**French press plunger with lid, 1 litre**

**Who and why**
- For households that brew coffee, and sometimes loose tea, in a glass press.
- We sell the lid and plunger as one set. The glass and its frame come from others.

**Fits this beaker**
- Bore 95 mm, up to 0.5 mm larger or smaller and not quite round; rim 99 mm outside.
- Inside depth 175 mm; a full brew stands 40 mm below the rim.
- Spout 35 mm wide, reaching 15 mm below the rim.

**Use**
- 54 g of coarse coffee, water at 97 °C, four minutes' steeping, several brews a day.
- Pushing takes about 12.5 N, with peaks of 33 N.
- People sometimes lean on the top with 100 N. This must do no lasting damage.

**Goals**
- Hold back grounds over 0.25 mm, at the edge too, at normal pushing force.
- Raised, the filter clears a full brew and stays up unaided.
- Pressed home, it comes within 25 mm of the floor but never touches it.
- Screen the spout while steeping; strain stray leaves while pouring. The lid stays on, and any setting is plain to see.
- Comfortable to press with a bare palm.
- The filter opens for washing without tools.

**Limits**
- Lid at most 115 mm across, to clear the handle.
- At most 50 mm above the rim when pressed home, for the carton.
- At most 170 g, so that a full pot is not top-heavy.
- Food-contact rules apply; no rust or coating that flakes.
- The top must match a polished metal frame.

**Business**
- 100,000 a year. Middle of the market: cost matters, but it must not feel cheap.
- We are a housewares maker with machining, moulding, presswork, wire forming, welding, cold forming and finishing. Regular suppliers cover castings, glass, rubber, springs, woven goods, fasteners and plating.

---

## What the beaker and the hand demand

The glass is the hardest neighbour. Its bore runs from 94.5 to 95.5 mm, so the filter's edge must move. There are three loads: 12.5 N of steady pushing, 33 N peaks, and a 100 N lean. The lean can come high up, on a clogged filter, or at the bottom stop. Everything wetted sees 97 °C.

Heights count from the glass rim. The filter must rise above the 40 mm fill line and stop between 150 and 175 mm down.

## Sealing against a bore that varies

| Edge | At the brief's limits | Verdict |
|---|---|---|
| Rigid disc | must pass 94.5 mm, so it leaves 0.5 mm a side at 95.5 mm | passes grounds over 0.25 mm |
| Silicone lip | follows the glass | takes up coffee oils and wears |
| Mesh edge pressed out by a coil ring | each turn gives by itself | chosen |

The mesh has 0.15 mm openings, and its free edge measures 97.7 mm. Behind it lies a coil of 0.6 mm wire, 7.5 mm outside, with 75 turns. Its free pitch is 4.2 mm, but in the glass the turns stand at 2π × 43.55 / 75 = 3.65 mm. At 3.45 N/mm a turn, that gives 0.55 × 3.45 = 1.9 N along the ring and 2π × 1.9 = 12 N outward in all. A much stronger ring would seal under a harder lean, but would drag on every stroke.

## Three layers that come apart by hand

A riveted filter would be simpler, but could not be opened for washing. So a cross plate below and a dished spiral plate above clamp the mesh. A stud fixed in the cross plate screws onto the rod.

- **Spiral plate:** it backs the mesh against rising coffee. Three rings of 15 holes give 15 × π/4 × (3.5² + 5.5² + 6.5²) = 998 mm², before the spokes below cover part of it. Its brim carries one eye for each turn of the coil.
- **Cross plate:** 89.2 mm across, so 2.9 mm clear a side in a 95 mm bore. Four ribbed spokes leave four windows.
- **Spacer nut:** it stays on the rod when the filter is unscrewed. It seats on a 15° cone, which wedges it harder than a flat shoulder would.

The M4 thread enters the stud by 4.8 mm and stops short of the end of the tapping.

## A rod that survives a lean

Taken as a free-ended column 180 mm long, a 3 mm rod buckles at π² × 193,000 × 3.98 / (4 × 180²) = 58 N. That fails. At 4.5 mm the figure is 296 N, and there is metal for a cone above the M4 end.

## A lid with two settings

An all-plastic lid would take the bottom-stop push in its roof. A flat 1.6 mm plate of 45 mm radius, loaded over 6.5 mm, sees about 70 MPa under 100 N, more than polypropylene bears. An all-steel lid needs thirty slots punched sideways through a drawn skirt, and puts metal on glass. So a steel cap carries the push to a plastic liner's flange, and also gives the polished top.

The liner's round skirt turns freely in the glass. Its plain side screens the spout; its 1 mm slots face the spout for pouring. The skirt is 16.5 mm deep, and dips to 21 mm under the middle slots so that they reach past the 15 mm spout. A triangle embossed in the cap shows where they are.

Hot polypropylene outgrows steel by 50 × 65 K × 114 × 10⁻⁶ = 0.37 mm a side. The cap therefore has 0.4 mm of room and is not crimped. At 97 °C, 77 K above a 20 °C kitchen, the sum gives 0.44 mm, so that room must grow unless the flange proves cooler.

## Keeping the plunger up

A split acetal bush snaps through cap and liner, holds them together, and guides the rod. Its two fingers are moulded 4.0 mm apart, so the rod spreads each by 0.25 mm. Estimated at 3.8 N each, they drag 2 × 3.8 × 0.2 = 1.5 N, against a plunger weight of 0.088 kg × 9.81 = 0.86 N. The rod also keeps the barbs from closing.

## A knob for the palm

The knob is a plastic egg 25 mm wide, narrow below so that fingers can pull it up. Solid, it would sink in the mould and cool slowly. Its 8 mm foot is too narrow for a core, so it is hollowed from above and closed by a welded crown.

## Pieces and processes

| Piece | Material | Process and what it asks |
|---|---|---|
| Lid liner | PP | moulded; slots parallel, for one slide |
| Lid cap | 304, 0.5 mm | drawn, embossed, pierced, polished; rounded corner, no undercut |
| Guide bush | acetal | moulded, parted along its axis; slit along the opening direction |
| Knob, crown | PP | moulded, then welded ultrasonically; 2.5 to 3 mm main walls, shear joint |
| Rod | 304 | drawn wire, end reduced, thread rolled, top knurled; 3.5 mm under the thread |
| Spacer nut | 304 | cold formed, drilled, tapped; relief above the thread |
| Spiral plate | 304, 0.6 mm | pressed, then pierced straight down; brim at only 18° |
| Cross plate | 304, 0.6 mm | pressed, pierced, polished; shallow ribs, rounded windows |
| Centre stud | 304 | headed, drilled, tapped, staked |
| Rim spring | 301 spring wire | bought straight, by the length |
| Mesh disc | 304 cloth | bought, cut and cupped |

Presswork, heading and moulding suit 100,000 a year. Coiling and weaving go to specialists.

## Order of assembly

1. Lay the cap on the liner and snap the bush through both.
2. Weld the crown into the knob, press the knob on the rod, and pass the rod down through the bush.
3. Tighten the nut on the rod's cone.
4. Wind the coil through the spiral plate's eyes and hook its ends together.
5. Stake the stud in the cross plate, lay on the mesh and the spiral plate, and screw the stack on the rod.

## Check against the brief

| Target | Verdict |
|---|---|
| Grounds over 0.25 mm | cloth met, 0.15 mm openings; edge at 33 N to be tested |
| Clears a full brew | met; lowest point 34.5 mm below the rim |
| Stays up | to be tested hot; the bush drags less than the plunger weighs if friction falls below 0.11 or the acetal loses half its grip. Unless the rim spring holds the rest, the fingers must be stiffer |
| Within 25 mm of the floor, no touch | met; stops 17.4 mm above it |
| 100 N lean | rod met for a straight push, buckles only at 296 N; a slanting push and the other pieces to be tested |
| Spout screened, leaves strained | screening to be tested; straining missed, as the 1.8 mm gap round the skirt is wider than the 1 mm slots; see below |
| Lid stays on | missed; it only rests on the glass, so a finger must hold it; see below |
| Setting visible | to be tested; the triangle stands only 0.4 mm proud of the polished steel, and may have to be higher |
| Palm comfort | to be tested hot |
| Opens without tools | to be tested; one hand-tight thread, which galling could lock |
| Lid at most 115 mm | met, 102 mm |
| At most 50 mm above the rim | met, 42 mm |
| At most 170 g | met, 145 g: cap 37, plates 42, rod 22, nut and stud 11, mesh and spring 8, plastics 25 |
| 97 °C, several brews a day | steel suits; PP melts only near 160 °C but softens well below that, so liner and knob are to be tested hot under load, as is the acetal bush |
| Food contact, no rust or flaking | bare stainless and plastics coloured throughout; food contact to be tested |
| Polished top | met by the cap only; the collar on it is black plastic and the knob matt grey. Both need a polished metal face, unless the client allows plastic there |
| Mid-market cost, not cheap in feel | not costed, which must come before release; feel to be tried with households |

Weak spots I don't accept:

- The skirt has 1.8 mm of gap a side, so steam escapes and some leaves can pass round the slots.
- A 100 N lean on a clogged filter will let grounds past the edge, and hot coffee spurts up with them.
- The bush's grip exceeds the lid's 0.6 N weight, so a finger must hold the lid while the plunger is drawn up. The lid only rests on the glass, so it needs holding while pouring too. That puts fingers on hot steel, and a slip can scald.

Before release, the lid must grip the glass yet still turn by hand between its settings, with a handhold that stays cool, close the gap round its skirt and keep such a spurt in, at every bore from 94.5 to 95.5 mm. That has to be tested with the pot tipped and with that 100 N lean. The model has none of these changes yet: its lid still only rests on the glass, with the gap open round its skirt and no seal against a spurt.

Weak spots still open:

- Acetal bears 97 °C for minutes, but only about 90 °C for good. The bush needs a life test in hot coffee, or a plastic that bears more heat.
- Stainless on stainless can gall in the filter's thread. If it does, the stud needs a different alloy.
- The knob's bore tapers from 4.6 to 4.4 mm, so the knurl's bite needs a pull test, and a tighter bore if it slips.

design.py (build123d, millimetres) builds the pieces and their assembly, and ends with product, the parts list, where each made piece names the folder of its shop programs. Its other words: bodies: what moves as one, the first standing still; joins: how the copies of a body hold; joints: a tree, each at 0 in the pose drawn; holds_by: the pair that keeps a setting, or hand, or load; flexible: thin and springy; stops: copies that meet at the end of a range; order: each copy with the way it comes from, and how far; show: about six seconds of the product at work; stands: false if it is held, hung or bolted down; mounted: what a wall, door or bench holds; set: formed after fitting; comes_out: pulls right out; part_of: the larger machine; in_place: wound, tied or threaded where it sits; yearly: how many are made in a year; spec: the ratings, loads, sizes and flows of such a product.

FILE: design.py
"""French press plunger with lid, for a 1 litre beaker."""
from math import asin, cos, degrees, hypot, pi, radians, sin, sqrt, tan

from build123d import *


BEAKER_D = 95  # the bore of a 1 litre press glass
SHEET, CAP_T = 0.6, 0.5  # thickness of both plates and of the cap
TRIM, BLUNT = 3, 0.3  # stock on a drawn rim; how much of the cross plate's trimmed point is ground off in polishing
THREAD, PITCH, TAP_DRILL = 4, 0.7, 3.3  # M4 at the rod's lower end
RELIEF_D, RELIEF_L = 4.1, 3.5  # clears the run-out of a rolled thread, so that the rod seats on its cone
TAPER = 15  # of that cone, a side: the nut locks on it

# Centre stud
HEAD_D, HEAD_H, HEAD_EDGE = 9.5, 1.8, 0.6
SHANK_D, STUD_H = 6, 12
NECK_AF, HEX_AF = 7, 7.2  # the hexagon neck as headed, and its hole in the cross plate
COLLAR_D, COLLAR_H = 8.8, 0.5  # staked flush with the plate's top, so that the nut clamps on solid metal
NECK_H = (SHEET * (sqrt(12) * HEX_AF**2 - pi * SHANK_D**2) + COLLAR_H * pi * (COLLAR_D**2 - SHANK_D**2)) / (sqrt(12) * NECK_AF**2 - pi * SHANK_D**2)
STUD_TAPPED, STUD_DRILLED = 7, 9.5

# Cross plate
RIB_W, RIB_END, RIB_DEPTH, RIB_BLEND, RIB_SLOPE, RIB_RADIUS = 5.5, 38.5, COLLAR_H, 14, 25, 1.5
CROSS_Z = HEAD_H + RIB_DEPTH
CROSS_D, CROSS_FLOOR, CROSS_BEND, CROSS_ANGLE = 89.2, 43, 4, 40
SPOKES, SPOKE_W, SPOKE_TURN = 4, 11, 52
WINDOW_IN, WINDOW_OUT, WINDOW_CORNER, WINDOW_TIP = 13.3, 38, 4, 0.6

# Mesh disc
MESH_T, MESH_Z = 0.2, CROSS_Z + SHEET
MESH_PITCH, MESH_OPENING = 1, 0.15  # the cloth has 100 wires an inch and is 37% open; drawn with its openings between fewer, wider wires
MESH_ANGLE, MESH_EDGE, MESH_HEM, MESH_TURN = 85, 1.7, 0.5, 35
EYELET_D, MESH_HOLE = 9, 6.3

# Rim spring
TURNS, COIL_D, WIRE = 75, 7.5, 0.6
FREE_PITCH = 4.2  # coiled straight and wider than the eyes stand: in the glass it presses the mesh outward with 12 N in all
SQUEEZE = 1.2  # a side: the glass takes so much off the filter as drawn
RING_R = BEAKER_D / 2 + SQUEEZE - MESH_T - COIL_D / 2
COIL_R = (COIL_D - WIRE) / 2
RING_Z = CROSS_Z + (RING_R - CROSS_FLOOR) * tan(radians(CROSS_ANGLE)) + (SHEET + MESH_T + COIL_D / 2) / cos(radians(CROSS_ANGLE))
HOOK_R, HOOK_LEG = 1.2, 1.5  # the ends are plain while it is wound in, and are then hooked into each other

# Spiral plate
DISH_Z = MESH_Z + MESH_T
DISH_D, DISH_FLOOR, DISH_ANGLE, DISH_BEND, DISH_TURN = 90, 39.2, 70, 2, 11
BRIM_ANGLE = 18  # the brim is flat enough for its eyes to be pierced straight down
HOLES, HOLE_RINGS = 15, [(16, 3.5), (25.5, 5.5), (34.5, 6.5)]  # radius of the ring, size of its holes
EYE_D, EYE_R, EYE_TURN = 2.2, 42.15, 140  # an eye for each turn of the spring, so many degrees round the coil from its top; the wire lies at its outer side
BEAD_IN, BEAD_OUT, BEAD_H, HUB_HOLE = 6, 12.6, 1.8, 6.3  # a ring bead stiffens the flat hub

# Spacer nut
NUT_Z = DISH_Z + SHEET
NUT_AF, NUT_H, NUT_EDGE, NUT_THREAD = 10, 17, 0.5, 4.5
NUT_BORE, NUT_BORE_L = 6.5, NUT_H - RELIEF_L - NUT_THREAD  # clears the stud

# Rod
ROD_D, ROD_L = 4.5, 180
END_L, RUN_OUT, TIP = 13.5, 2.7, 0.4  # the threaded end
BLANK_D = 3.5  # under the rolled thread, class 6g
KNURL_L = 10  # a diamond knurl at the upper end, 4.8 over its crests, bites into the knob against pull and turn
ROD_Z = NUT_Z + NUT_H - END_L

# Knob
KNOB_D, KNOB_FOOT, KNOB_WIDEST = 25, 8, 18.5
SHOULDER_R, SHOULDER_ANGLE = 5.5, 65
RECESS_D, RECESS_H = 5.2, 1
KNOB_GRIP, KNOB_SEAT, KNOB_BORE, KNOB_BOSS = 13, 3, ROD_D - 0.1, 8.6  # pressed on the rod's knurl
KNOB_WALL, KNOB_FLOOR, KNOB_MOUTH, KNOB_DRAFT = 2.5, 5.2, 19, 1.2  # cored from above, round a boss for the rod
CROWN_D, CROWN_Z, CROWN_SEAM, CROWN_EDGE = 20.4, 21, 22.6, 0.3  # the crown shuts it
CROWN_PLAY = 0.15  # a side: the crown's rim and its gate scar stay clear of the seat's wall
SHEAR, WELD_H = 0.3, 1.2  # a side, and how deep: a band under that rim is wider than the knob's mouth, and this melts in the ultrasonic weld
PILOT_H, PILOT_PLAY, PILOT_EDGE, PILOT_BORE = 1.2, 0.1, 0.3, 15.6  # a pilot under the band locates the crown in the mouth before the weld
KNOB_Z = ROD_Z + ROD_L - KNOB_GRIP

# Lid cap; the lid's heights count from the underside of its flange
LID_Z, LID_D = 128, 102
CAP_EDGE, CAP_RIM, CAP_CORNER = 0.3, 3.6, 2.5  # the steel's edge stays clear of the glass
DOME_H, CAP_H, CAP_FLAT, CAP_FOOT, CAP_HOLE = 12.5, 14, 7.5, 13, 8  # a low dome with a raised seat for the bush
CORNER_X = LID_D / 2 - CAP_CORNER
DOME_R = (CORNER_X**2 + (DOME_H - CAP_RIM)**2 - CAP_CORNER**2) / (2 * (DOME_H - CAP_RIM - CAP_CORNER))
DOME_SLOPE = degrees(asin(CORNER_X / (DOME_R - CAP_CORNER)))
MARK_AT, MARK_R, MARK_CORNER, MARK_H, MARK_SLOPE = 38, 6, 1.2, 0.4, 35  # an embossed triangle points to the strainer

# Lid liner
WALL, DRAFT, ROOF, ROOT_R = 1.6, 0.7, 1, 0.5
GROWTH = 0.4  # a side: room in the cap for the liner, which grows 0.37 more than the steel in 65 K
SEAT_D = LID_D - 2 * (CAP_T + GROWTH)  # the cap lies on the flange's raised rim, which takes the push at the end of the stroke
RIM_T, DRAIN_W = 1.9, 6  # a notch in each side of that rim lets water out from under the cap
SKIRT_D, SKIRT_H, SKIRT_ROOT, SKIRT_EDGE = BEAKER_D - 3.6, 16.5, 1.9, 0.5  # turns freely in the press glass
DIP, DIP_W, DIP_BELLY, RAIL = 4.5, 40, 24, 3.5
SLOTS, SLOT_PITCH, SLOT_W, SLOT_TOP, SLOT_CORNER = 30, 2, 1, 1.7, 0.4
BOSS_D, BOSS_END_D, BOSS_H, BOSS_EDGE, BOSS_MOUTH = 12, 11.2, 6, 0.5, 9.5
POST_D, POST_H, BORE_D, LEDGE = 11.6, 12.5, 8, 2.6  # post, bore and ledge for the bush

# Guide bush
BUSH_D, BARB_D, SLIT_W, BUSH_TURN = 7.3, 8.7, 1.6, 75
SLEEVE_D, SLIT_L = 7.8, 14  # under the collar; the length of the fingers
BARB_W, BARB_LAND = 4.5, 0.6  # barbs and collar hold liner and cap together; the rod keeps the barbs from closing
PINCH = 0.4  # the collar is drawn so far into the cap: the liner's roof gives, and holds the cap on its rim with 5 N
KEY_W, KEY_R, KEY_H, KEY_PLAY = 2, 5.2, 3.5, 0.15  # a key through cap and post keeps the triangle over the strainer
BUTTON_D, BUTTON_H, BUTTON_EDGE = 13, 3, 1.5  # collar on the cap
BUTTON_Z = CAP_H - PINCH
GUIDE_TOP, GUIDE_FOOT = 4.9, 4.53
PAD_R, PAD_H = 2.5, 1.2  # a pad on each finger, flatter than the rod, so that it bears at its middle and not on the slit's edges
PAD_GAP = ROD_D - 0.5  # drawn free: each finger presses on the rod with 3.8 N, for 1.5 N of drag

PRESS_DOWN = KNOB_Z - (LID_Z + BUTTON_Z + BUTTON_H)
DRAW_UP = LID_Z - SKIRT_H - DIP - (RING_Z + COIL_D / 2)
UNSCREW = 360 * (STUD_H - ROD_Z) / PITCH
ON_FLOOR = (Align.CENTER, Align.CENTER, Align.MIN)


def ray(length, angle):
    return Vector(length * cos(radians(angle)), length * sin(radians(angle)))


def spun(line, thickness, side=Side.LEFT):
    """A round shell on one side of a profile in (radius, height)."""
    with BuildPart() as shell:
        with BuildSketch(Plane.XZ):
            make_face(Wire(line.edges()).offset_2d(thickness, side=side).edges())
        revolve(axis=Axis.Z)
    return shell.part


def make_stud(staked=True):
    """Staking swells the neck into the cross plate's hole and spreads its top to a collar."""
    with BuildPart() as stud:
        Cylinder(HEAD_D / 2, HEAD_H, align=ON_FLOOR)
        fillet(stud.edges().sort_by(Axis.Z)[0], HEAD_EDGE)
        Cylinder(SHANK_D / 2, STUD_H, align=ON_FLOOR)
        with BuildSketch(Plane.XY.offset(HEAD_H)):
            RegularPolygon((HEX_AF if staked else NECK_AF) / 2, 6, major_radius=False)
        extrude(amount=SHEET if staked else NECK_H)
        if staked:
            with Locations((0, 0, HEAD_H + SHEET)):
                Cylinder(COLLAR_D / 2, COLLAR_H, align=ON_FLOOR)
        with BuildSketch(Plane.XZ):
            floor = STUD_H - STUD_DRILLED
            Polygon((0, floor - TAP_DRILL / 2 / tan(radians(59))), (TAP_DRILL / 2, floor), (TAP_DRILL / 2, STUD_H), (0, STUD_H), align=None)
        revolve(axis=Axis.Z, mode=Mode.SUBTRACT)
        with Locations((0, 0, STUD_H)):
            CounterSinkHole(THREAD / 2, ROD_D / 2, STUD_TAPPED, 90)
    return stud.part


def cross_form():
    """The cross plate as pressed, before it is trimmed and pierced."""
    with BuildLine() as profile:
        corner = Vector(CROSS_FLOOR, CROSS_Z)
        rim = corner + ray((CROSS_D / 2 - CROSS_FLOOR) / cos(radians(CROSS_ANGLE)) + TRIM, CROSS_ANGLE)
        FilletPolyline((0, CROSS_Z), corner, rim, radius=CROSS_BEND)
    with BuildPart() as plate:
        add(spun(profile, SHEET))
        # the four ribs and the hub are one emboss: its underside, then its hollow
        for level, inset, mode in ((CROSS_Z, 0, Mode.ADD), (CROSS_Z + SHEET, SHEET * tan(radians(RIB_SLOPE / 2)), Mode.SUBTRACT)):
            with BuildSketch(Plane.XY.offset(level)) as ribs:
                for turn in (0, 90):
                    SlotOverall(2 * (RIB_END - inset), RIB_W - 2 * inset, rotation=turn)
                fillet(ribs.vertices().sort_by_distance((0, 0, 0))[:SPOKES], RIB_BLEND + inset)
            extrude(amount=-RIB_DEPTH, taper=90 - RIB_SLOPE, mode=mode)
            fillet(plate.edges(Select.LAST).filter_by(Plane.XY), RIB_RADIUS)
    return plate.part


def windows():
    with BuildSketch() as sketch:
        Circle(WINDOW_OUT)
        Circle(WINDOW_IN, mode=Mode.SUBTRACT)
        with PolarLocations(WINDOW_OUT / 2, SPOKES):
            Rectangle(WINDOW_OUT + 2, SPOKE_W, mode=Mode.SUBTRACT)
        fillet([v for v in sketch.vertices() if Vector(v).length > WINDOW_OUT - 1], WINDOW_CORNER)
        fillet([v for v in sketch.vertices() if Vector(v).length < WINDOW_IN + 1], WINDOW_TIP)
    return sketch.sketch


def make_cross_plate():
    with BuildPart() as plate:
        add(cross_form())
        Cylinder(CROSS_D / 2, RING_Z, align=ON_FLOOR, mode=Mode.INTERSECT)
        split(bisect_by=Plane.XY.offset(plate.vertices().sort_by(Axis.Z)[-1].Z - BLUNT), keep=Keep.BOTTOM)
        with BuildSketch():
            add(windows())
            RegularPolygon(HEX_AF / 2, 6, major_radius=False)
        extrude(amount=2 * CROSS_Z, mode=Mode.SUBTRACT)
    return plate.part


def make_mesh():
    """Wire cloth that lies on the cross plate and turns up round the spring, with a hem and a centre eyelet."""
    with BuildLine() as profile:
        floor = Line((0, MESH_Z), (CROSS_FLOOR - CROSS_BEND * tan(radians(CROSS_ANGLE / 2)), MESH_Z))
        bend = JernArc(floor @ 1, floor % 1, CROSS_BEND - SHEET, CROSS_ANGLE)
        slope = Line(bend @ 1, Vector(RING_R, RING_Z) + ray(COIL_D / 2 + MESH_T, CROSS_ANGLE - 90))
        wrap = JernArc(slope @ 1, slope % 1, COIL_D / 2 + MESH_T, MESH_ANGLE - CROSS_ANGLE)
        edge = PolarLine(wrap @ 1, MESH_EDGE, MESH_ANGLE)
    line, half = profile.wire(), (MESH_PITCH - MESH_OPENING) / 2
    size = line.length

    def draped(x, y, lift=MESH_T / 2):
        """Where a point of the flat cloth comes to lie."""
        flat = Vector(x, y)
        point = line @ (flat.length / size) + (line % (flat.length / size)).rotate(Axis.Z, 90) * lift
        return flat.normalized() * point.X + Vector(0, 0, point.Y)

    def section(x, y, step=0.01):
        """A flattened wire, cut across at that point."""
        middle = draped(x, y)
        across, up = (draped(x + step, y) - middle) * (half / step), draped(x, y, MESH_T) - middle
        return Wire.make_polygon([middle + across, middle + up, middle - across, middle - up])

    rings = [floor.length + (size - MESH_HEM / 2 - floor.length) * k / 10 for k in range(11)]
    count, wires = round(rings[-2] / MESH_PITCH), []
    for x in ((k + 0.5) * MESH_PITCH for k in range(-count, count)):  # each from the middle line or the eyelet to the hem
        stations = [sqrt(max(EYELET_D**2 / 4 - x**2, 0)), *(sqrt(r**2 - x**2) for r in rings if r > abs(x))]
        wires.append(Solid.make_loft([section(x, y) for y in stations], ruled=True))
    hem = spun(Line(edge @ (1 - MESH_HEM / MESH_EDGE), edge @ 1), MESH_T)
    eyelet = spun(Line((MESH_HOLE / 2, MESH_Z), (EYELET_D / 2 + half, MESH_Z)), MESH_T)
    return Compound([hem.solid(), eyelet.solid(), *(place * wire for place in PolarLocations(0, 4) for wire in wires)])


def coil(turn):
    """The wire's centre line so many turns along the ring, from the top of the coil. Its ends are drawn aside for the hooks."""
    gap = degrees(HOOK_R / sqrt(2) / RING_R)
    section = ray(COIL_R, 90 + 360 * turn)
    return ray(RING_R + section.X, min(max(360 * turn / TURNS, gap), 360 - gap)) + Vector(0, 0, RING_Z + section.Y)


def spring_path():
    """An open helix, bent round the dish. Its two hooks lie square to each other, like the links of a chain."""
    edges, way = [], (-1, 0, 0)
    for k in range(6 * TURNS):
        edges.append(Edge.make_tangent_arc(coil(k / 6), way, coil((k + 1) / 6)))
        way = edges[-1] % 1
    for end, way, side in ((coil(0), -(edges[0] % 0), -1), (coil(TURNS), way, 1)):
        hook = Edge.make_tangent_arc(end, way, end + Vector(0, side, -1) * HOOK_R * sqrt(2))
        edges += [hook, Edge.make_line(hook @ 1, hook @ 1 + hook % 1 * HOOK_LEG)]
    return Wire(edges)


def make_spring():
    path = spring_path()
    with BuildPart() as spring:
        with BuildSketch(Plane(path @ 0, z_dir=path % 0)):
            Circle(WIRE / 2)
        sweep(path=path)
    return spring.part


def dish_form():
    """The spiral plate as pressed, before it is trimmed and pierced. Its brim reaches into the coil."""
    eye = Vector(RING_R, RING_Z) + ray(COIL_R, 90 + EYE_TURN) + ray(SHEET / 2, BRIM_ANGLE - 90)
    knee = Axis((DISH_FLOOR, DISH_Z), ray(1, DISH_ANGLE)).intersect(Axis(eye, ray(1, BRIM_ANGLE)))
    rim = eye + ray((DISH_D / 2 - eye.X) / cos(radians(BRIM_ANGLE)) + TRIM, BRIM_ANGLE)
    with BuildLine() as profile:
        bead = [(BEAD_IN, DISH_Z), ((BEAD_IN + BEAD_OUT) / 2, DISH_Z + BEAD_H), (BEAD_OUT, DISH_Z)]
        FilletPolyline((0, DISH_Z), *bead, (DISH_FLOOR, DISH_Z), knee, rim, radius=DISH_BEND)
    return spun(profile, SHEET)


def dish_holes():
    rings = [(ray(radius, (k + ring % 2 / 2) * 360 / HOLES), d) for ring, (radius, d) in enumerate(HOLE_RINGS) for k in range(HOLES)]
    return [(Vector(), HUB_HOLE), *rings]


def eyes():
    return [(ray(EYE_R, (360 * k + EYE_TURN) / TURNS), EYE_D) for k in range(TURNS)]


def make_spiral_plate():
    with BuildPart() as plate:
        add(dish_form())
        Cylinder(DISH_D / 2, RING_Z, align=ON_FLOOR, mode=Mode.INTERSECT)
        with BuildSketch():
            for centre, d in dish_holes() + eyes():
                with Locations(centre):
                    Circle(d / 2)
        extrude(amount=RING_Z, mode=Mode.SUBTRACT)
    return plate.part


def nut_profile(bore):
    """In (radius, height), over the hexagon's corners: counterbore, chamfered ends, the cone's seat and the relief."""
    seat, corner, face = (ROD_D - RELIEF_D) / 2 / tan(radians(TAPER)), NUT_AF / sqrt(3) - 0.02, NUT_AF / 2 - 0.1
    return [(bore / 2, NUT_BORE_L), (NUT_BORE / 2, NUT_BORE_L), (NUT_BORE / 2, 0), (face, 0), (corner, NUT_EDGE), (corner, NUT_H - NUT_EDGE),
            (face, NUT_H), (ROD_D / 2, NUT_H), (RELIEF_D / 2, NUT_H - seat), (RELIEF_D / 2, NUT_H - RELIEF_L), (bore / 2, NUT_H - RELIEF_L)]


def make_spacer_nut():
    with BuildPart() as nut:
        with BuildSketch(Plane.XZ):
            Polygon(*nut_profile(THREAD), align=None)
        revolve(axis=Axis.Z)
        with BuildSketch():
            RegularPolygon(NUT_AF / 2, 6, major_radius=False)
        extrude(amount=NUT_H, mode=Mode.INTERSECT)
    return nut.part


def make_rod():
    run_out, cone = END_L - RUN_OUT, (ROD_D - BLANK_D) / 2 / tan(radians(TAPER))
    with BuildPart() as rod:
        with BuildSketch(Plane.XZ):
            Polygon((0, 0), (THREAD / 2 - TIP, 0), (THREAD / 2, TIP), (THREAD / 2, run_out), (BLANK_D / 2, run_out + 0.2),
                    (BLANK_D / 2, END_L - cone), (ROD_D / 2, END_L), (ROD_D / 2, ROD_L), (0, ROD_L), align=None)
        revolve(axis=Axis.Z)
        chamfer(rod.edges().sort_by(Axis.Z)[-1], TIP)
    return rod.part


def egg(wall=0):
    """Knob and crown as one solid, or the room that lies a wall inside them."""
    with BuildPart() as solid:
        with BuildSketch(Plane.XZ):
            with BuildLine():
                flank = ((KNOB_D - KNOB_FOOT)**2 / 4 + KNOB_WIDEST**2) / (KNOB_D - KNOB_FOOT) - wall
                side = JernArc((KNOB_D / 2 - wall, KNOB_WIDEST), (0, -1), flank, -degrees(asin((KNOB_WIDEST - (KNOB_FLOOR if wall else 0)) / flank)))
                shoulder = JernArc(side @ 0, (0, 1), SHOULDER_R - wall, SHOULDER_ANGLE)
                crown = JernArc(shoulder @ 1, shoulder % 1, (shoulder @ 1).X / cos(radians(SHOULDER_ANGLE)), 90 - SHOULDER_ANGLE)
                Polyline(crown @ 1, (0, (side @ 1).Y), side @ 1)
            make_face()
        revolve(axis=Axis.Z)
    return solid.part


def make_knob():
    with BuildPart() as room:
        add(egg(KNOB_WALL))
        with Locations((0, 0, KNOB_WIDEST)):
            Cylinder(KNOB_D / 2, KNOB_D, align=ON_FLOOR)
        with BuildSketch(Plane.XY.offset(CROWN_Z)):
            Circle(KNOB_MOUTH / 2)
        extrude(amount=-CROWN_Z, taper=KNOB_DRAFT, mode=Mode.INTERSECT)
        with BuildSketch(Plane.XY.offset(KNOB_GRIP + KNOB_WALL)):  # the boss
            Circle(KNOB_BOSS / 2)
        extrude(amount=-KNOB_GRIP, taper=-KNOB_DRAFT, mode=Mode.SUBTRACT)
    with BuildPart() as knob:
        add(egg())
        split(bisect_by=Plane.XY.offset(CROWN_SEAM), keep=Keep.BOTTOM)
        add(room.part, mode=Mode.SUBTRACT)
        fillet(knob.edges().filter_by_position(Axis.Z, KNOB_FLOOR - 0.01, KNOB_FLOOR + 0.01), 0.4)
        with BuildSketch(Plane.XY.offset(CROWN_Z)):
            Circle(CROWN_D / 2)
        extrude(amount=KNOB_WALL, taper=-KNOB_DRAFT, mode=Mode.SUBTRACT)
        with BuildSketch(Plane.XZ):  # recess, lead-in and seat for the rod
            Polygon((0, 0), (RECESS_D / 2, 0), (RECESS_D / 2 - 0.05, RECESS_H), (ROD_D / 2 + 0.05, RECESS_H),
                    (KNOB_BORE / 2, KNOB_GRIP - KNOB_SEAT), (KNOB_BORE / 2, KNOB_GRIP), (0, KNOB_GRIP), align=None)
        revolve(axis=Axis.Z, mode=Mode.SUBTRACT)
    return knob.part


def make_crown():
    """As moulded. Its lead-in rests on the edge of the knob's mouth, and the weld sinks it until its rim lies on the seat."""
    lean, lead_in = tan(radians(KNOB_DRAFT)), SHEAR + PILOT_PLAY
    band, pilot, depth = KNOB_MOUTH / 2 + SHEAR, KNOB_MOUTH / 2 - PILOT_PLAY, WELD_H + lead_in + PILOT_H
    with BuildPart() as room:
        with BuildSketch(Plane.XY.offset(CROWN_Z - depth)):
            Circle(PILOT_BORE / 2)
        extrude(amount=KNOB_D, taper=KNOB_DRAFT)
        add(egg(KNOB_WALL), mode=Mode.INTERSECT)
        fillet(room.edges().filter_by_position(Axis.Z, CROWN_Z, KNOB_D).sort_by(SortBy.LENGTH)[-1], KNOB_WALL / 2)
    with BuildPart() as crown:
        add(egg())
        with Locations((0, 0, CROWN_Z)):
            Cylinder(CROWN_D / 2 - CROWN_PLAY, KNOB_D, align=ON_FLOOR, mode=Mode.INTERSECT)
        fillet(crown.edges().filter_by(GeomType.CIRCLE).filter_by(Plane.XY).sort_by(Axis.Z)[1], CROWN_EDGE)
        with BuildSketch(Plane.XZ):  # weld band, 45 degree lead-in and pilot, with the draft of the mouth
            steps = [(pilot - PILOT_EDGE, depth), (pilot, depth - PILOT_EDGE), (pilot, WELD_H + lead_in), (band, WELD_H), (band, 0)]
            Polygon((0, CROWN_Z - depth), *[(r - lean * down, CROWN_Z - down) for r, down in steps], (0, CROWN_Z), align=None)
        revolve(axis=Axis.Z)
        add(room.part, mode=Mode.SUBTRACT)
    return crown.part


def keyway(reach):
    """The notch for the bush's key, as it lies in the lid."""
    with BuildSketch() as notch, Locations(ray(reach / 2, BUSH_TURN + 90)):
        SlotOverall(reach, KEY_W + 2 * KEY_PLAY, rotation=BUSH_TURN + 90)
    return notch.sketch

def cap_form():
    """The cap before it is trimmed and pierced: a raised seat, a dome with the triangle, a corner and the rim."""
    centre = Vector(0, DOME_H - DOME_R)
    foot, shoulder = centre + Vector(CAP_FOOT, sqrt(DOME_R**2 - CAP_FOOT**2)), centre + ray(DOME_R, 90 - DOME_SLOPE)
    with BuildLine() as profile:
        Polyline((0, CAP_H), (CAP_FLAT, CAP_H), foot)
        dome = RadiusArc(foot, shoulder, DOME_R)
        fillet(profile.vertices().sort_by(Axis.X)[1:3], CAP_CORNER)
        TangentArc(shoulder, (LID_D / 2, CAP_RIM), tangent=dome % 1)
        Line((LID_D / 2, CAP_RIM), (LID_D / 2, -TRIM))
    shell = spun(profile, CAP_T, Side.RIGHT)
    normal = Vector(0, -MARK_AT, sqrt(DOME_R**2 - MARK_AT**2))
    mark = Plane(normal + Vector(0, 0, centre.Y), x_dir=(1, 0, 0), z_dir=normal).offset(-0.2)
    with BuildPart() as cap:
        add(shell)
        # the triangle: its top, then its hollow
        for level, inset, mode in ((0, 0, Mode.ADD), (-CAP_T, CAP_T * tan(radians(MARK_SLOPE / 2)), Mode.SUBTRACT)):
            with BuildSketch(mark.offset(level)) as triangle:
                RegularPolygon(MARK_R - 2 * inset, 3, rotation=-90)
                fillet(triangle.vertices(), MARK_CORNER - inset)
            extrude(amount=MARK_H + 0.2, taper=90 - MARK_SLOPE, mode=mode)
    return cap.part


def make_cap():
    with BuildPart() as cap:
        add(cap_form())
        split(bisect_by=Plane.XY.offset(CAP_EDGE))
        with BuildSketch():
            Circle(CAP_HOLE / 2)
            add(keyway(KEY_R + KEY_PLAY))
        extrude(amount=2 * CAP_H, mode=Mode.SUBTRACT)
    return cap.part


def under_wave(level):
    """Seen from the front: all that lies below the skirt's edge, or a line that runs beside it."""
    with BuildSketch() as below:
        with BuildLine():
            turn = level - DIP * (1 - DIP_BELLY / DIP_W)
            ThreePointArc((-DIP_BELLY / 2, turn), (0, level - DIP), (DIP_BELLY / 2, turn))
            for side in (-1, 1):
                TangentArc((side * DIP_W / 2, level), (side * DIP_BELLY / 2, turn), tangent=(-side, 0))
            Polyline((DIP_W / 2, level), (LID_D, level), (LID_D, -LID_D), (-LID_D, -LID_D), (-LID_D, level), (-DIP_W / 2, level))
        make_face()
    return below.sketch


def strainer():
    """The slots, seen from the front. They end on a rail that follows the skirt's edge."""
    with BuildSketch() as slots:
        with Locations((0, -SLOT_TOP - SKIRT_H)), GridLocations(SLOT_PITCH, 0, SLOTS, 1):
            Rectangle(SLOT_W, 2 * SKIRT_H)
        add(under_wave(RAIL - SKIRT_H), mode=Mode.SUBTRACT)
        fillet(slots.vertices(), SLOT_CORNER)
    return slots.sketch


def make_liner():
    lean, top, foot = tan(radians(DRAFT)), POST_H, -SKIRT_H - DIP - 1
    outer, inner, deck = SKIRT_D / 2, SKIRT_D / 2 - SKIRT_ROOT, ROOF + WALL
    with BuildPart() as liner:
        with BuildSketch(Plane.XZ) as section:
            with BuildLine():
                edge = JernArc((SEAT_D / 2, ROOT_R), (0, -1), ROOT_R, -90)
                seat = Line(edge @ 0, (SEAT_D / 2, CAP_RIM + GROWTH * tan(radians(DOME_SLOPE))))
                nest = JernArc(seat @ 1, (0, 1), CAP_CORNER - CAP_T, 90 - DOME_SLOPE)
                Polyline(nest @ 1, (SEAT_D / 2 - RIM_T + 0.1, (nest @ 1).Y), (SEAT_D / 2 - RIM_T, WALL), (outer, WALL), (outer - ROOF, deck),
                         (POST_D / 2 + lean * (top - deck), deck), (POST_D / 2, top), (BORE_D / 2 + lean * (top + LEDGE), top),
                         (BORE_D / 2, -LEDGE), (BOSS_MOUTH / 2 - lean * (BOSS_H - LEDGE), -LEDGE), (BOSS_MOUTH / 2, -BOSS_H),
                         (BOSS_END_D / 2, -BOSS_H), (BOSS_D / 2, ROOF), (inner, ROOF), (inner + lean * (ROOF - foot), foot),
                         (outer + lean * foot, foot), (outer, 0), edge @ 1)
            make_face()
            fillet(section.vertices().sort_by_distance((BOSS_END_D / 2, -BOSS_H))[0], BOSS_EDGE)
            roots = [(BOSS_D / 2, ROOF), (inner, ROOF), (outer, 0), (SEAT_D / 2 - RIM_T, WALL), (outer, WALL), (POST_D / 2, deck)]
            fillet([section.vertices().sort_by_distance(root)[0] for root in roots], ROOT_R)
        revolve(axis=Axis.Z)
        with Locations((0, LID_D / 2, -SKIRT_H - DIP)):
            Box(LID_D, LID_D, 2 * DIP, mode=Mode.SUBTRACT)
        with BuildSketch(Plane.XZ):  # the skirt's edge, which dips under the strainer
            add(under_wave(-SKIRT_H))
        extrude(amount=LID_D, mode=Mode.SUBTRACT)
        rim = liner.edges().filter_by_position(Axis.Z, foot, 0.01 - SKIRT_H)
        fillet([edge for edge in rim if all(hypot(point.X, point.Y) > outer - WALL / 2 for point in (edge @ 0, edge @ 1))], SKIRT_EDGE)
        with BuildSketch(Plane.XZ.offset(BOSS_D)):
            add(strainer())
        extrude(amount=outer, mode=Mode.SUBTRACT)
        with BuildSketch(Plane.XY.offset(WALL)), PolarLocations(SEAT_D / 2, 2):
            Rectangle(3 * RIM_T, DRAIN_W)
        extrude(amount=CAP_H, taper=-5, mode=Mode.SUBTRACT)
        with BuildSketch(Plane.XY.offset(BUTTON_Z - KEY_H - 2 * PINCH)):
            add(keyway(POST_D))
        extrude(amount=KEY_H, mode=Mode.SUBTRACT)
    return liner.part


def bush_bore():
    """Round, and wider than the rod, but for a hollow pad with a lead-in at the tip of each finger."""
    top = BUTTON_Z + BUTTON_H
    with BuildPart() as pad:
        with BuildSketch(Plane.XZ):
            Polygon((0, -BOSS_H), (PAD_R, -BOSS_H), (PAD_R, PAD_H - BOSS_H), (BUTTON_D, top), (0, top), align=None)
        revolve(axis=Axis.Z)
    with BuildPart() as bore:
        with Locations((0, 0, -BOSS_H)):
            Cone(GUIDE_FOOT / 2, GUIDE_TOP / 2, BOSS_H + top, align=ON_FLOOR)
        for side in (-1, 1):
            add(Pos(0, side * (PAD_R - PAD_GAP / 2)) * pad.part, mode=Mode.INTERSECT)
    return bore.part


def make_bush():
    land, top = -LEDGE - BARB_LAND, BUTTON_Z + BUTTON_H
    with BuildPart() as bush:
        with BuildSketch(Plane.XZ):  # the barbs, with their lead-in
            Polygon((0, -BOSS_H), (BUSH_D / 2 - 0.2, -BOSS_H), (BARB_D / 2, land), (BARB_D / 2, -LEDGE), (0, -LEDGE), align=None)
        revolve(axis=Axis.Z)
        Box(BARB_W, LID_D, LID_D, mode=Mode.INTERSECT)
        with BuildSketch(Plane.XZ) as section:  # sleeve and collar
            Polygon((0, -BOSS_H), (BUSH_D / 2 - 0.4, -BOSS_H), (BUSH_D / 2, land), (SLEEVE_D / 2, BUTTON_Z), (BUTTON_D / 2, BUTTON_Z),
                    (BUTTON_D / 2, top), (0, top), align=None)
            fillet(section.vertices().sort_by_distance((BUTTON_D / 2, top))[0], BUTTON_EDGE)
        revolve(axis=Axis.Z)
        with BuildSketch(Plane.XY.offset(BUTTON_Z)), Locations((0, KEY_R / 2)):  # the key
            SlotOverall(KEY_R, KEY_W, rotation=90)
        extrude(amount=-KEY_H)
        add(bush_bore(), mode=Mode.SUBTRACT)
        with BuildSketch(Plane.YZ):
            with Locations((0, -BOSS_H)):
                SlotOverall(2 * SLIT_L, SLIT_W, rotation=90)
        extrude(amount=BUSH_D, both=True, mode=Mode.SUBTRACT)
    return bush.part


if __name__ == "__main__":
    assembly = Compound(children=[
        Location((0, 0, LID_Z)) * make_liner(),  # Lid liner-1
        Location((0, 0, LID_Z)) * make_cap(),  # Lid cap-1
        Location((0, 0, LID_Z), (0, 0, BUSH_TURN)) * make_bush(),  # Guide bush-1
        Location((0, 0, KNOB_Z)) * make_knob(),  # Knob-1
        Location((0, 0, KNOB_Z)) * make_crown(),  # Knob crown-1
        Location((0, 0, ROD_Z)) * make_rod(),  # Rod-1
        Location((0, 0, NUT_Z)) * make_spacer_nut(),  # Spacer nut-1
        Location((0, 0, 0), (0, 0, DISH_TURN)) * make_spiral_plate(),  # Spiral plate-1
        Location((0, 0, 0), (0, 0, DISH_TURN)) * make_spring(),  # Rim spring-1
        Location((0, 0, 0), (0, 0, MESH_TURN)) * make_mesh(),  # Mesh disc-1
        Location((0, 0, 0), (0, 0, SPOKE_TURN)) * make_cross_plate(),  # Cross plate-1
        Location((0, 0, 0), (0, 0, SPOKE_TURN)) * make_stud(),  # Centre stud-1
    ])


def m4(male, start, end):
    return {"male": male, "d": THREAD, "pitch": PITCH, "from": [0, 0, start], "to": [0, 0, end]}


STEEL = {"material": "stainless steel 304", "finish": "stainless steel"}
GREY = {"material": "PP", "finish": "#64686b plastic"}  # moulded in colour, matt from the tool
UP, DOWN = [0, 0, 1], [0, 0, -1]
product = {
    "name": "French press plunger with lid",
    "yearly": 100000,
    "pieces": {
        "Lid liner": {"folder": "lid_liner", "material": "PP", "finish": "black plastic"},
        "Lid cap": {"folder": "lid_cap", **STEEL},
        "Guide bush": {"folder": "guide_bush", "material": "acetal (POM)", "finish": "black plastic", "flexible": True},  # only its fingers bend
        "Knob": {"folder": "knob", **GREY},
        "Knob crown": {"folder": "knob_crown", **GREY},
        "Rod": {"folder": "rod", **STEEL, "threads": [m4(True, 0, END_L - RUN_OUT)]},  # the wire is cold drawn, with a yield of 500 MPa
        "Spacer nut": {"folder": "spacer_nut", **STEEL, "threads": [m4(False, NUT_BORE_L, NUT_H - RELIEF_L)]},
        "Spiral plate": {"folder": "spiral_plate", **STEEL},
        "Rim spring": {"bought": f"open coil spring by the length, straight, stainless 301, wire {WIRE}, outside {COIL_D}, pitch {FREE_PITCH}",
                       "material": "stainless spring steel 301", "finish": "stainless steel", "grams": 3.7, "flexible": True},
        "Mesh disc": {"bought": "woven wire filter screen for a 95 mm bore, 100 mesh, stainless 304", **STEEL, "grams": 4, "flexible": True},
        "Cross plate": {"folder": "cross_plate", **STEEL},
        "Centre stud": {"folder": "centre_stud", **STEEL, "set": True, "threads": [m4(False, STUD_H - STUD_TAPPED, STUD_H)]},
    },
    "bodies": {"lid": ["Lid liner-1", "Lid cap-1", "Guide bush-1"],
               "plunger": ["Rod-1", "Knob-1", "Knob crown-1", "Spacer nut-1", "Spiral plate-1", "Rim spring-1", "Mesh disc-1"],
               "foot": ["Centre stud-1", "Cross plate-1"]},  # when it is unscrewed, the mesh and the spiral plate come off too
    "joins": [["Guide bush-1", "Lid liner-1", "snap"], ["Knob-1", "Rod-1", "press"], ["Knob crown-1", "Knob-1", "weld"],
              ["Centre stud-1", "Cross plate-1", "stake"]],
    "joints": [{"name": "plunge", "type": "turn-slide", "on": "lid", "moves": "plunger", "at": [0, 0, LID_Z], "axis": UP,
                "range": [-PRESS_DOWN, DRAW_UP], "holds_by": ["Guide bush-1", "Rod-1"]},  # in the glass, the rim spring holds it too
               {"name": "unscrew", "type": "screw", "on": "plunger", "moves": "foot", "at": [0, 0, STUD_H], "axis": DOWN,
                "pitch": PITCH, "range": [0, UNSCREW], "comes_out": True}],  # hand tight, and undone only for washing
    "stops": [{"joint": "plunge.slide", "at": -PRESS_DOWN, "between": ["Knob-1", "Guide bush-1"]},
              {"joint": "plunge.slide", "at": DRAW_UP, "between": ["Rim spring-1", "Lid liner-1"]},
              {"joint": "unscrew", "at": 0, "between": ["Cross plate-1", "Mesh disc-1"]}],
    "order": [
        {"put": ["Lid liner-1"]},
        {"put": ["Lid cap-1"], "from": UP, "travel": 20},
        {"put": ["Guide bush-1"], "from": UP, "travel": 25},
        {"group": "grip", "steps": [{"put": ["Knob-1"]}, {"put": ["Knob crown-1"], "from": UP, "travel": 10}]},
        {"group": "stem", "steps": [{"put": ["Rod-1"]}, {"put": ["@grip"], "from": UP, "travel": 15}]},
        {"put": ["@stem"], "from": UP, "travel": 140},
        {"put": ["Spacer nut-1"], "from": DOWN, "travel": 15},
        {"group": "dish", "steps": [{"put": ["Spiral plate-1"]}, {"put": ["Rim spring-1"], "in_place": "wound"}]},  # its ends are hooked last
        {"group": "stack", "steps": [{"put": ["Cross plate-1"]}, {"put": ["Centre stud-1"], "from": DOWN, "travel": 15},
                                     {"put": ["Mesh disc-1"], "from": UP, "travel": 15}, {"put": ["@dish"], "from": UP, "travel": 15}]},
        {"put": ["@stack"], "from": DOWN, "travel": 15},
    ],
    "show": [{"move": {"plunge.slide": DRAW_UP}, "seconds": 1.2}, {"move": {"plunge.slide": -PRESS_DOWN}, "seconds": 3},
             {"move": {"plunge.turn": 90}, "seconds": 0.8},
             {"move": {"plunge.slide": 0, "plunge.turn": 0}, "seconds": 1}],
    # coffee takes 12.5 N, with peaks of 33 N; a hand leans on a clogged filter or on the stop with 100 N
    "spec": {"size": [102, 102, 200], "grams": 145, "loads": [{"on": "Knob crown-1", "newtons": 100, "way": DOWN}],
             "work": [{"drive": "plunge.slide", "by": "hand", "out": "plunge.slide", "travel": 120, "newtons": 33}]},
    "stands": False, "part_of": "French press",
    "mounted": ["Lid liner-1"],  # it only rests on the rim of the glass
}
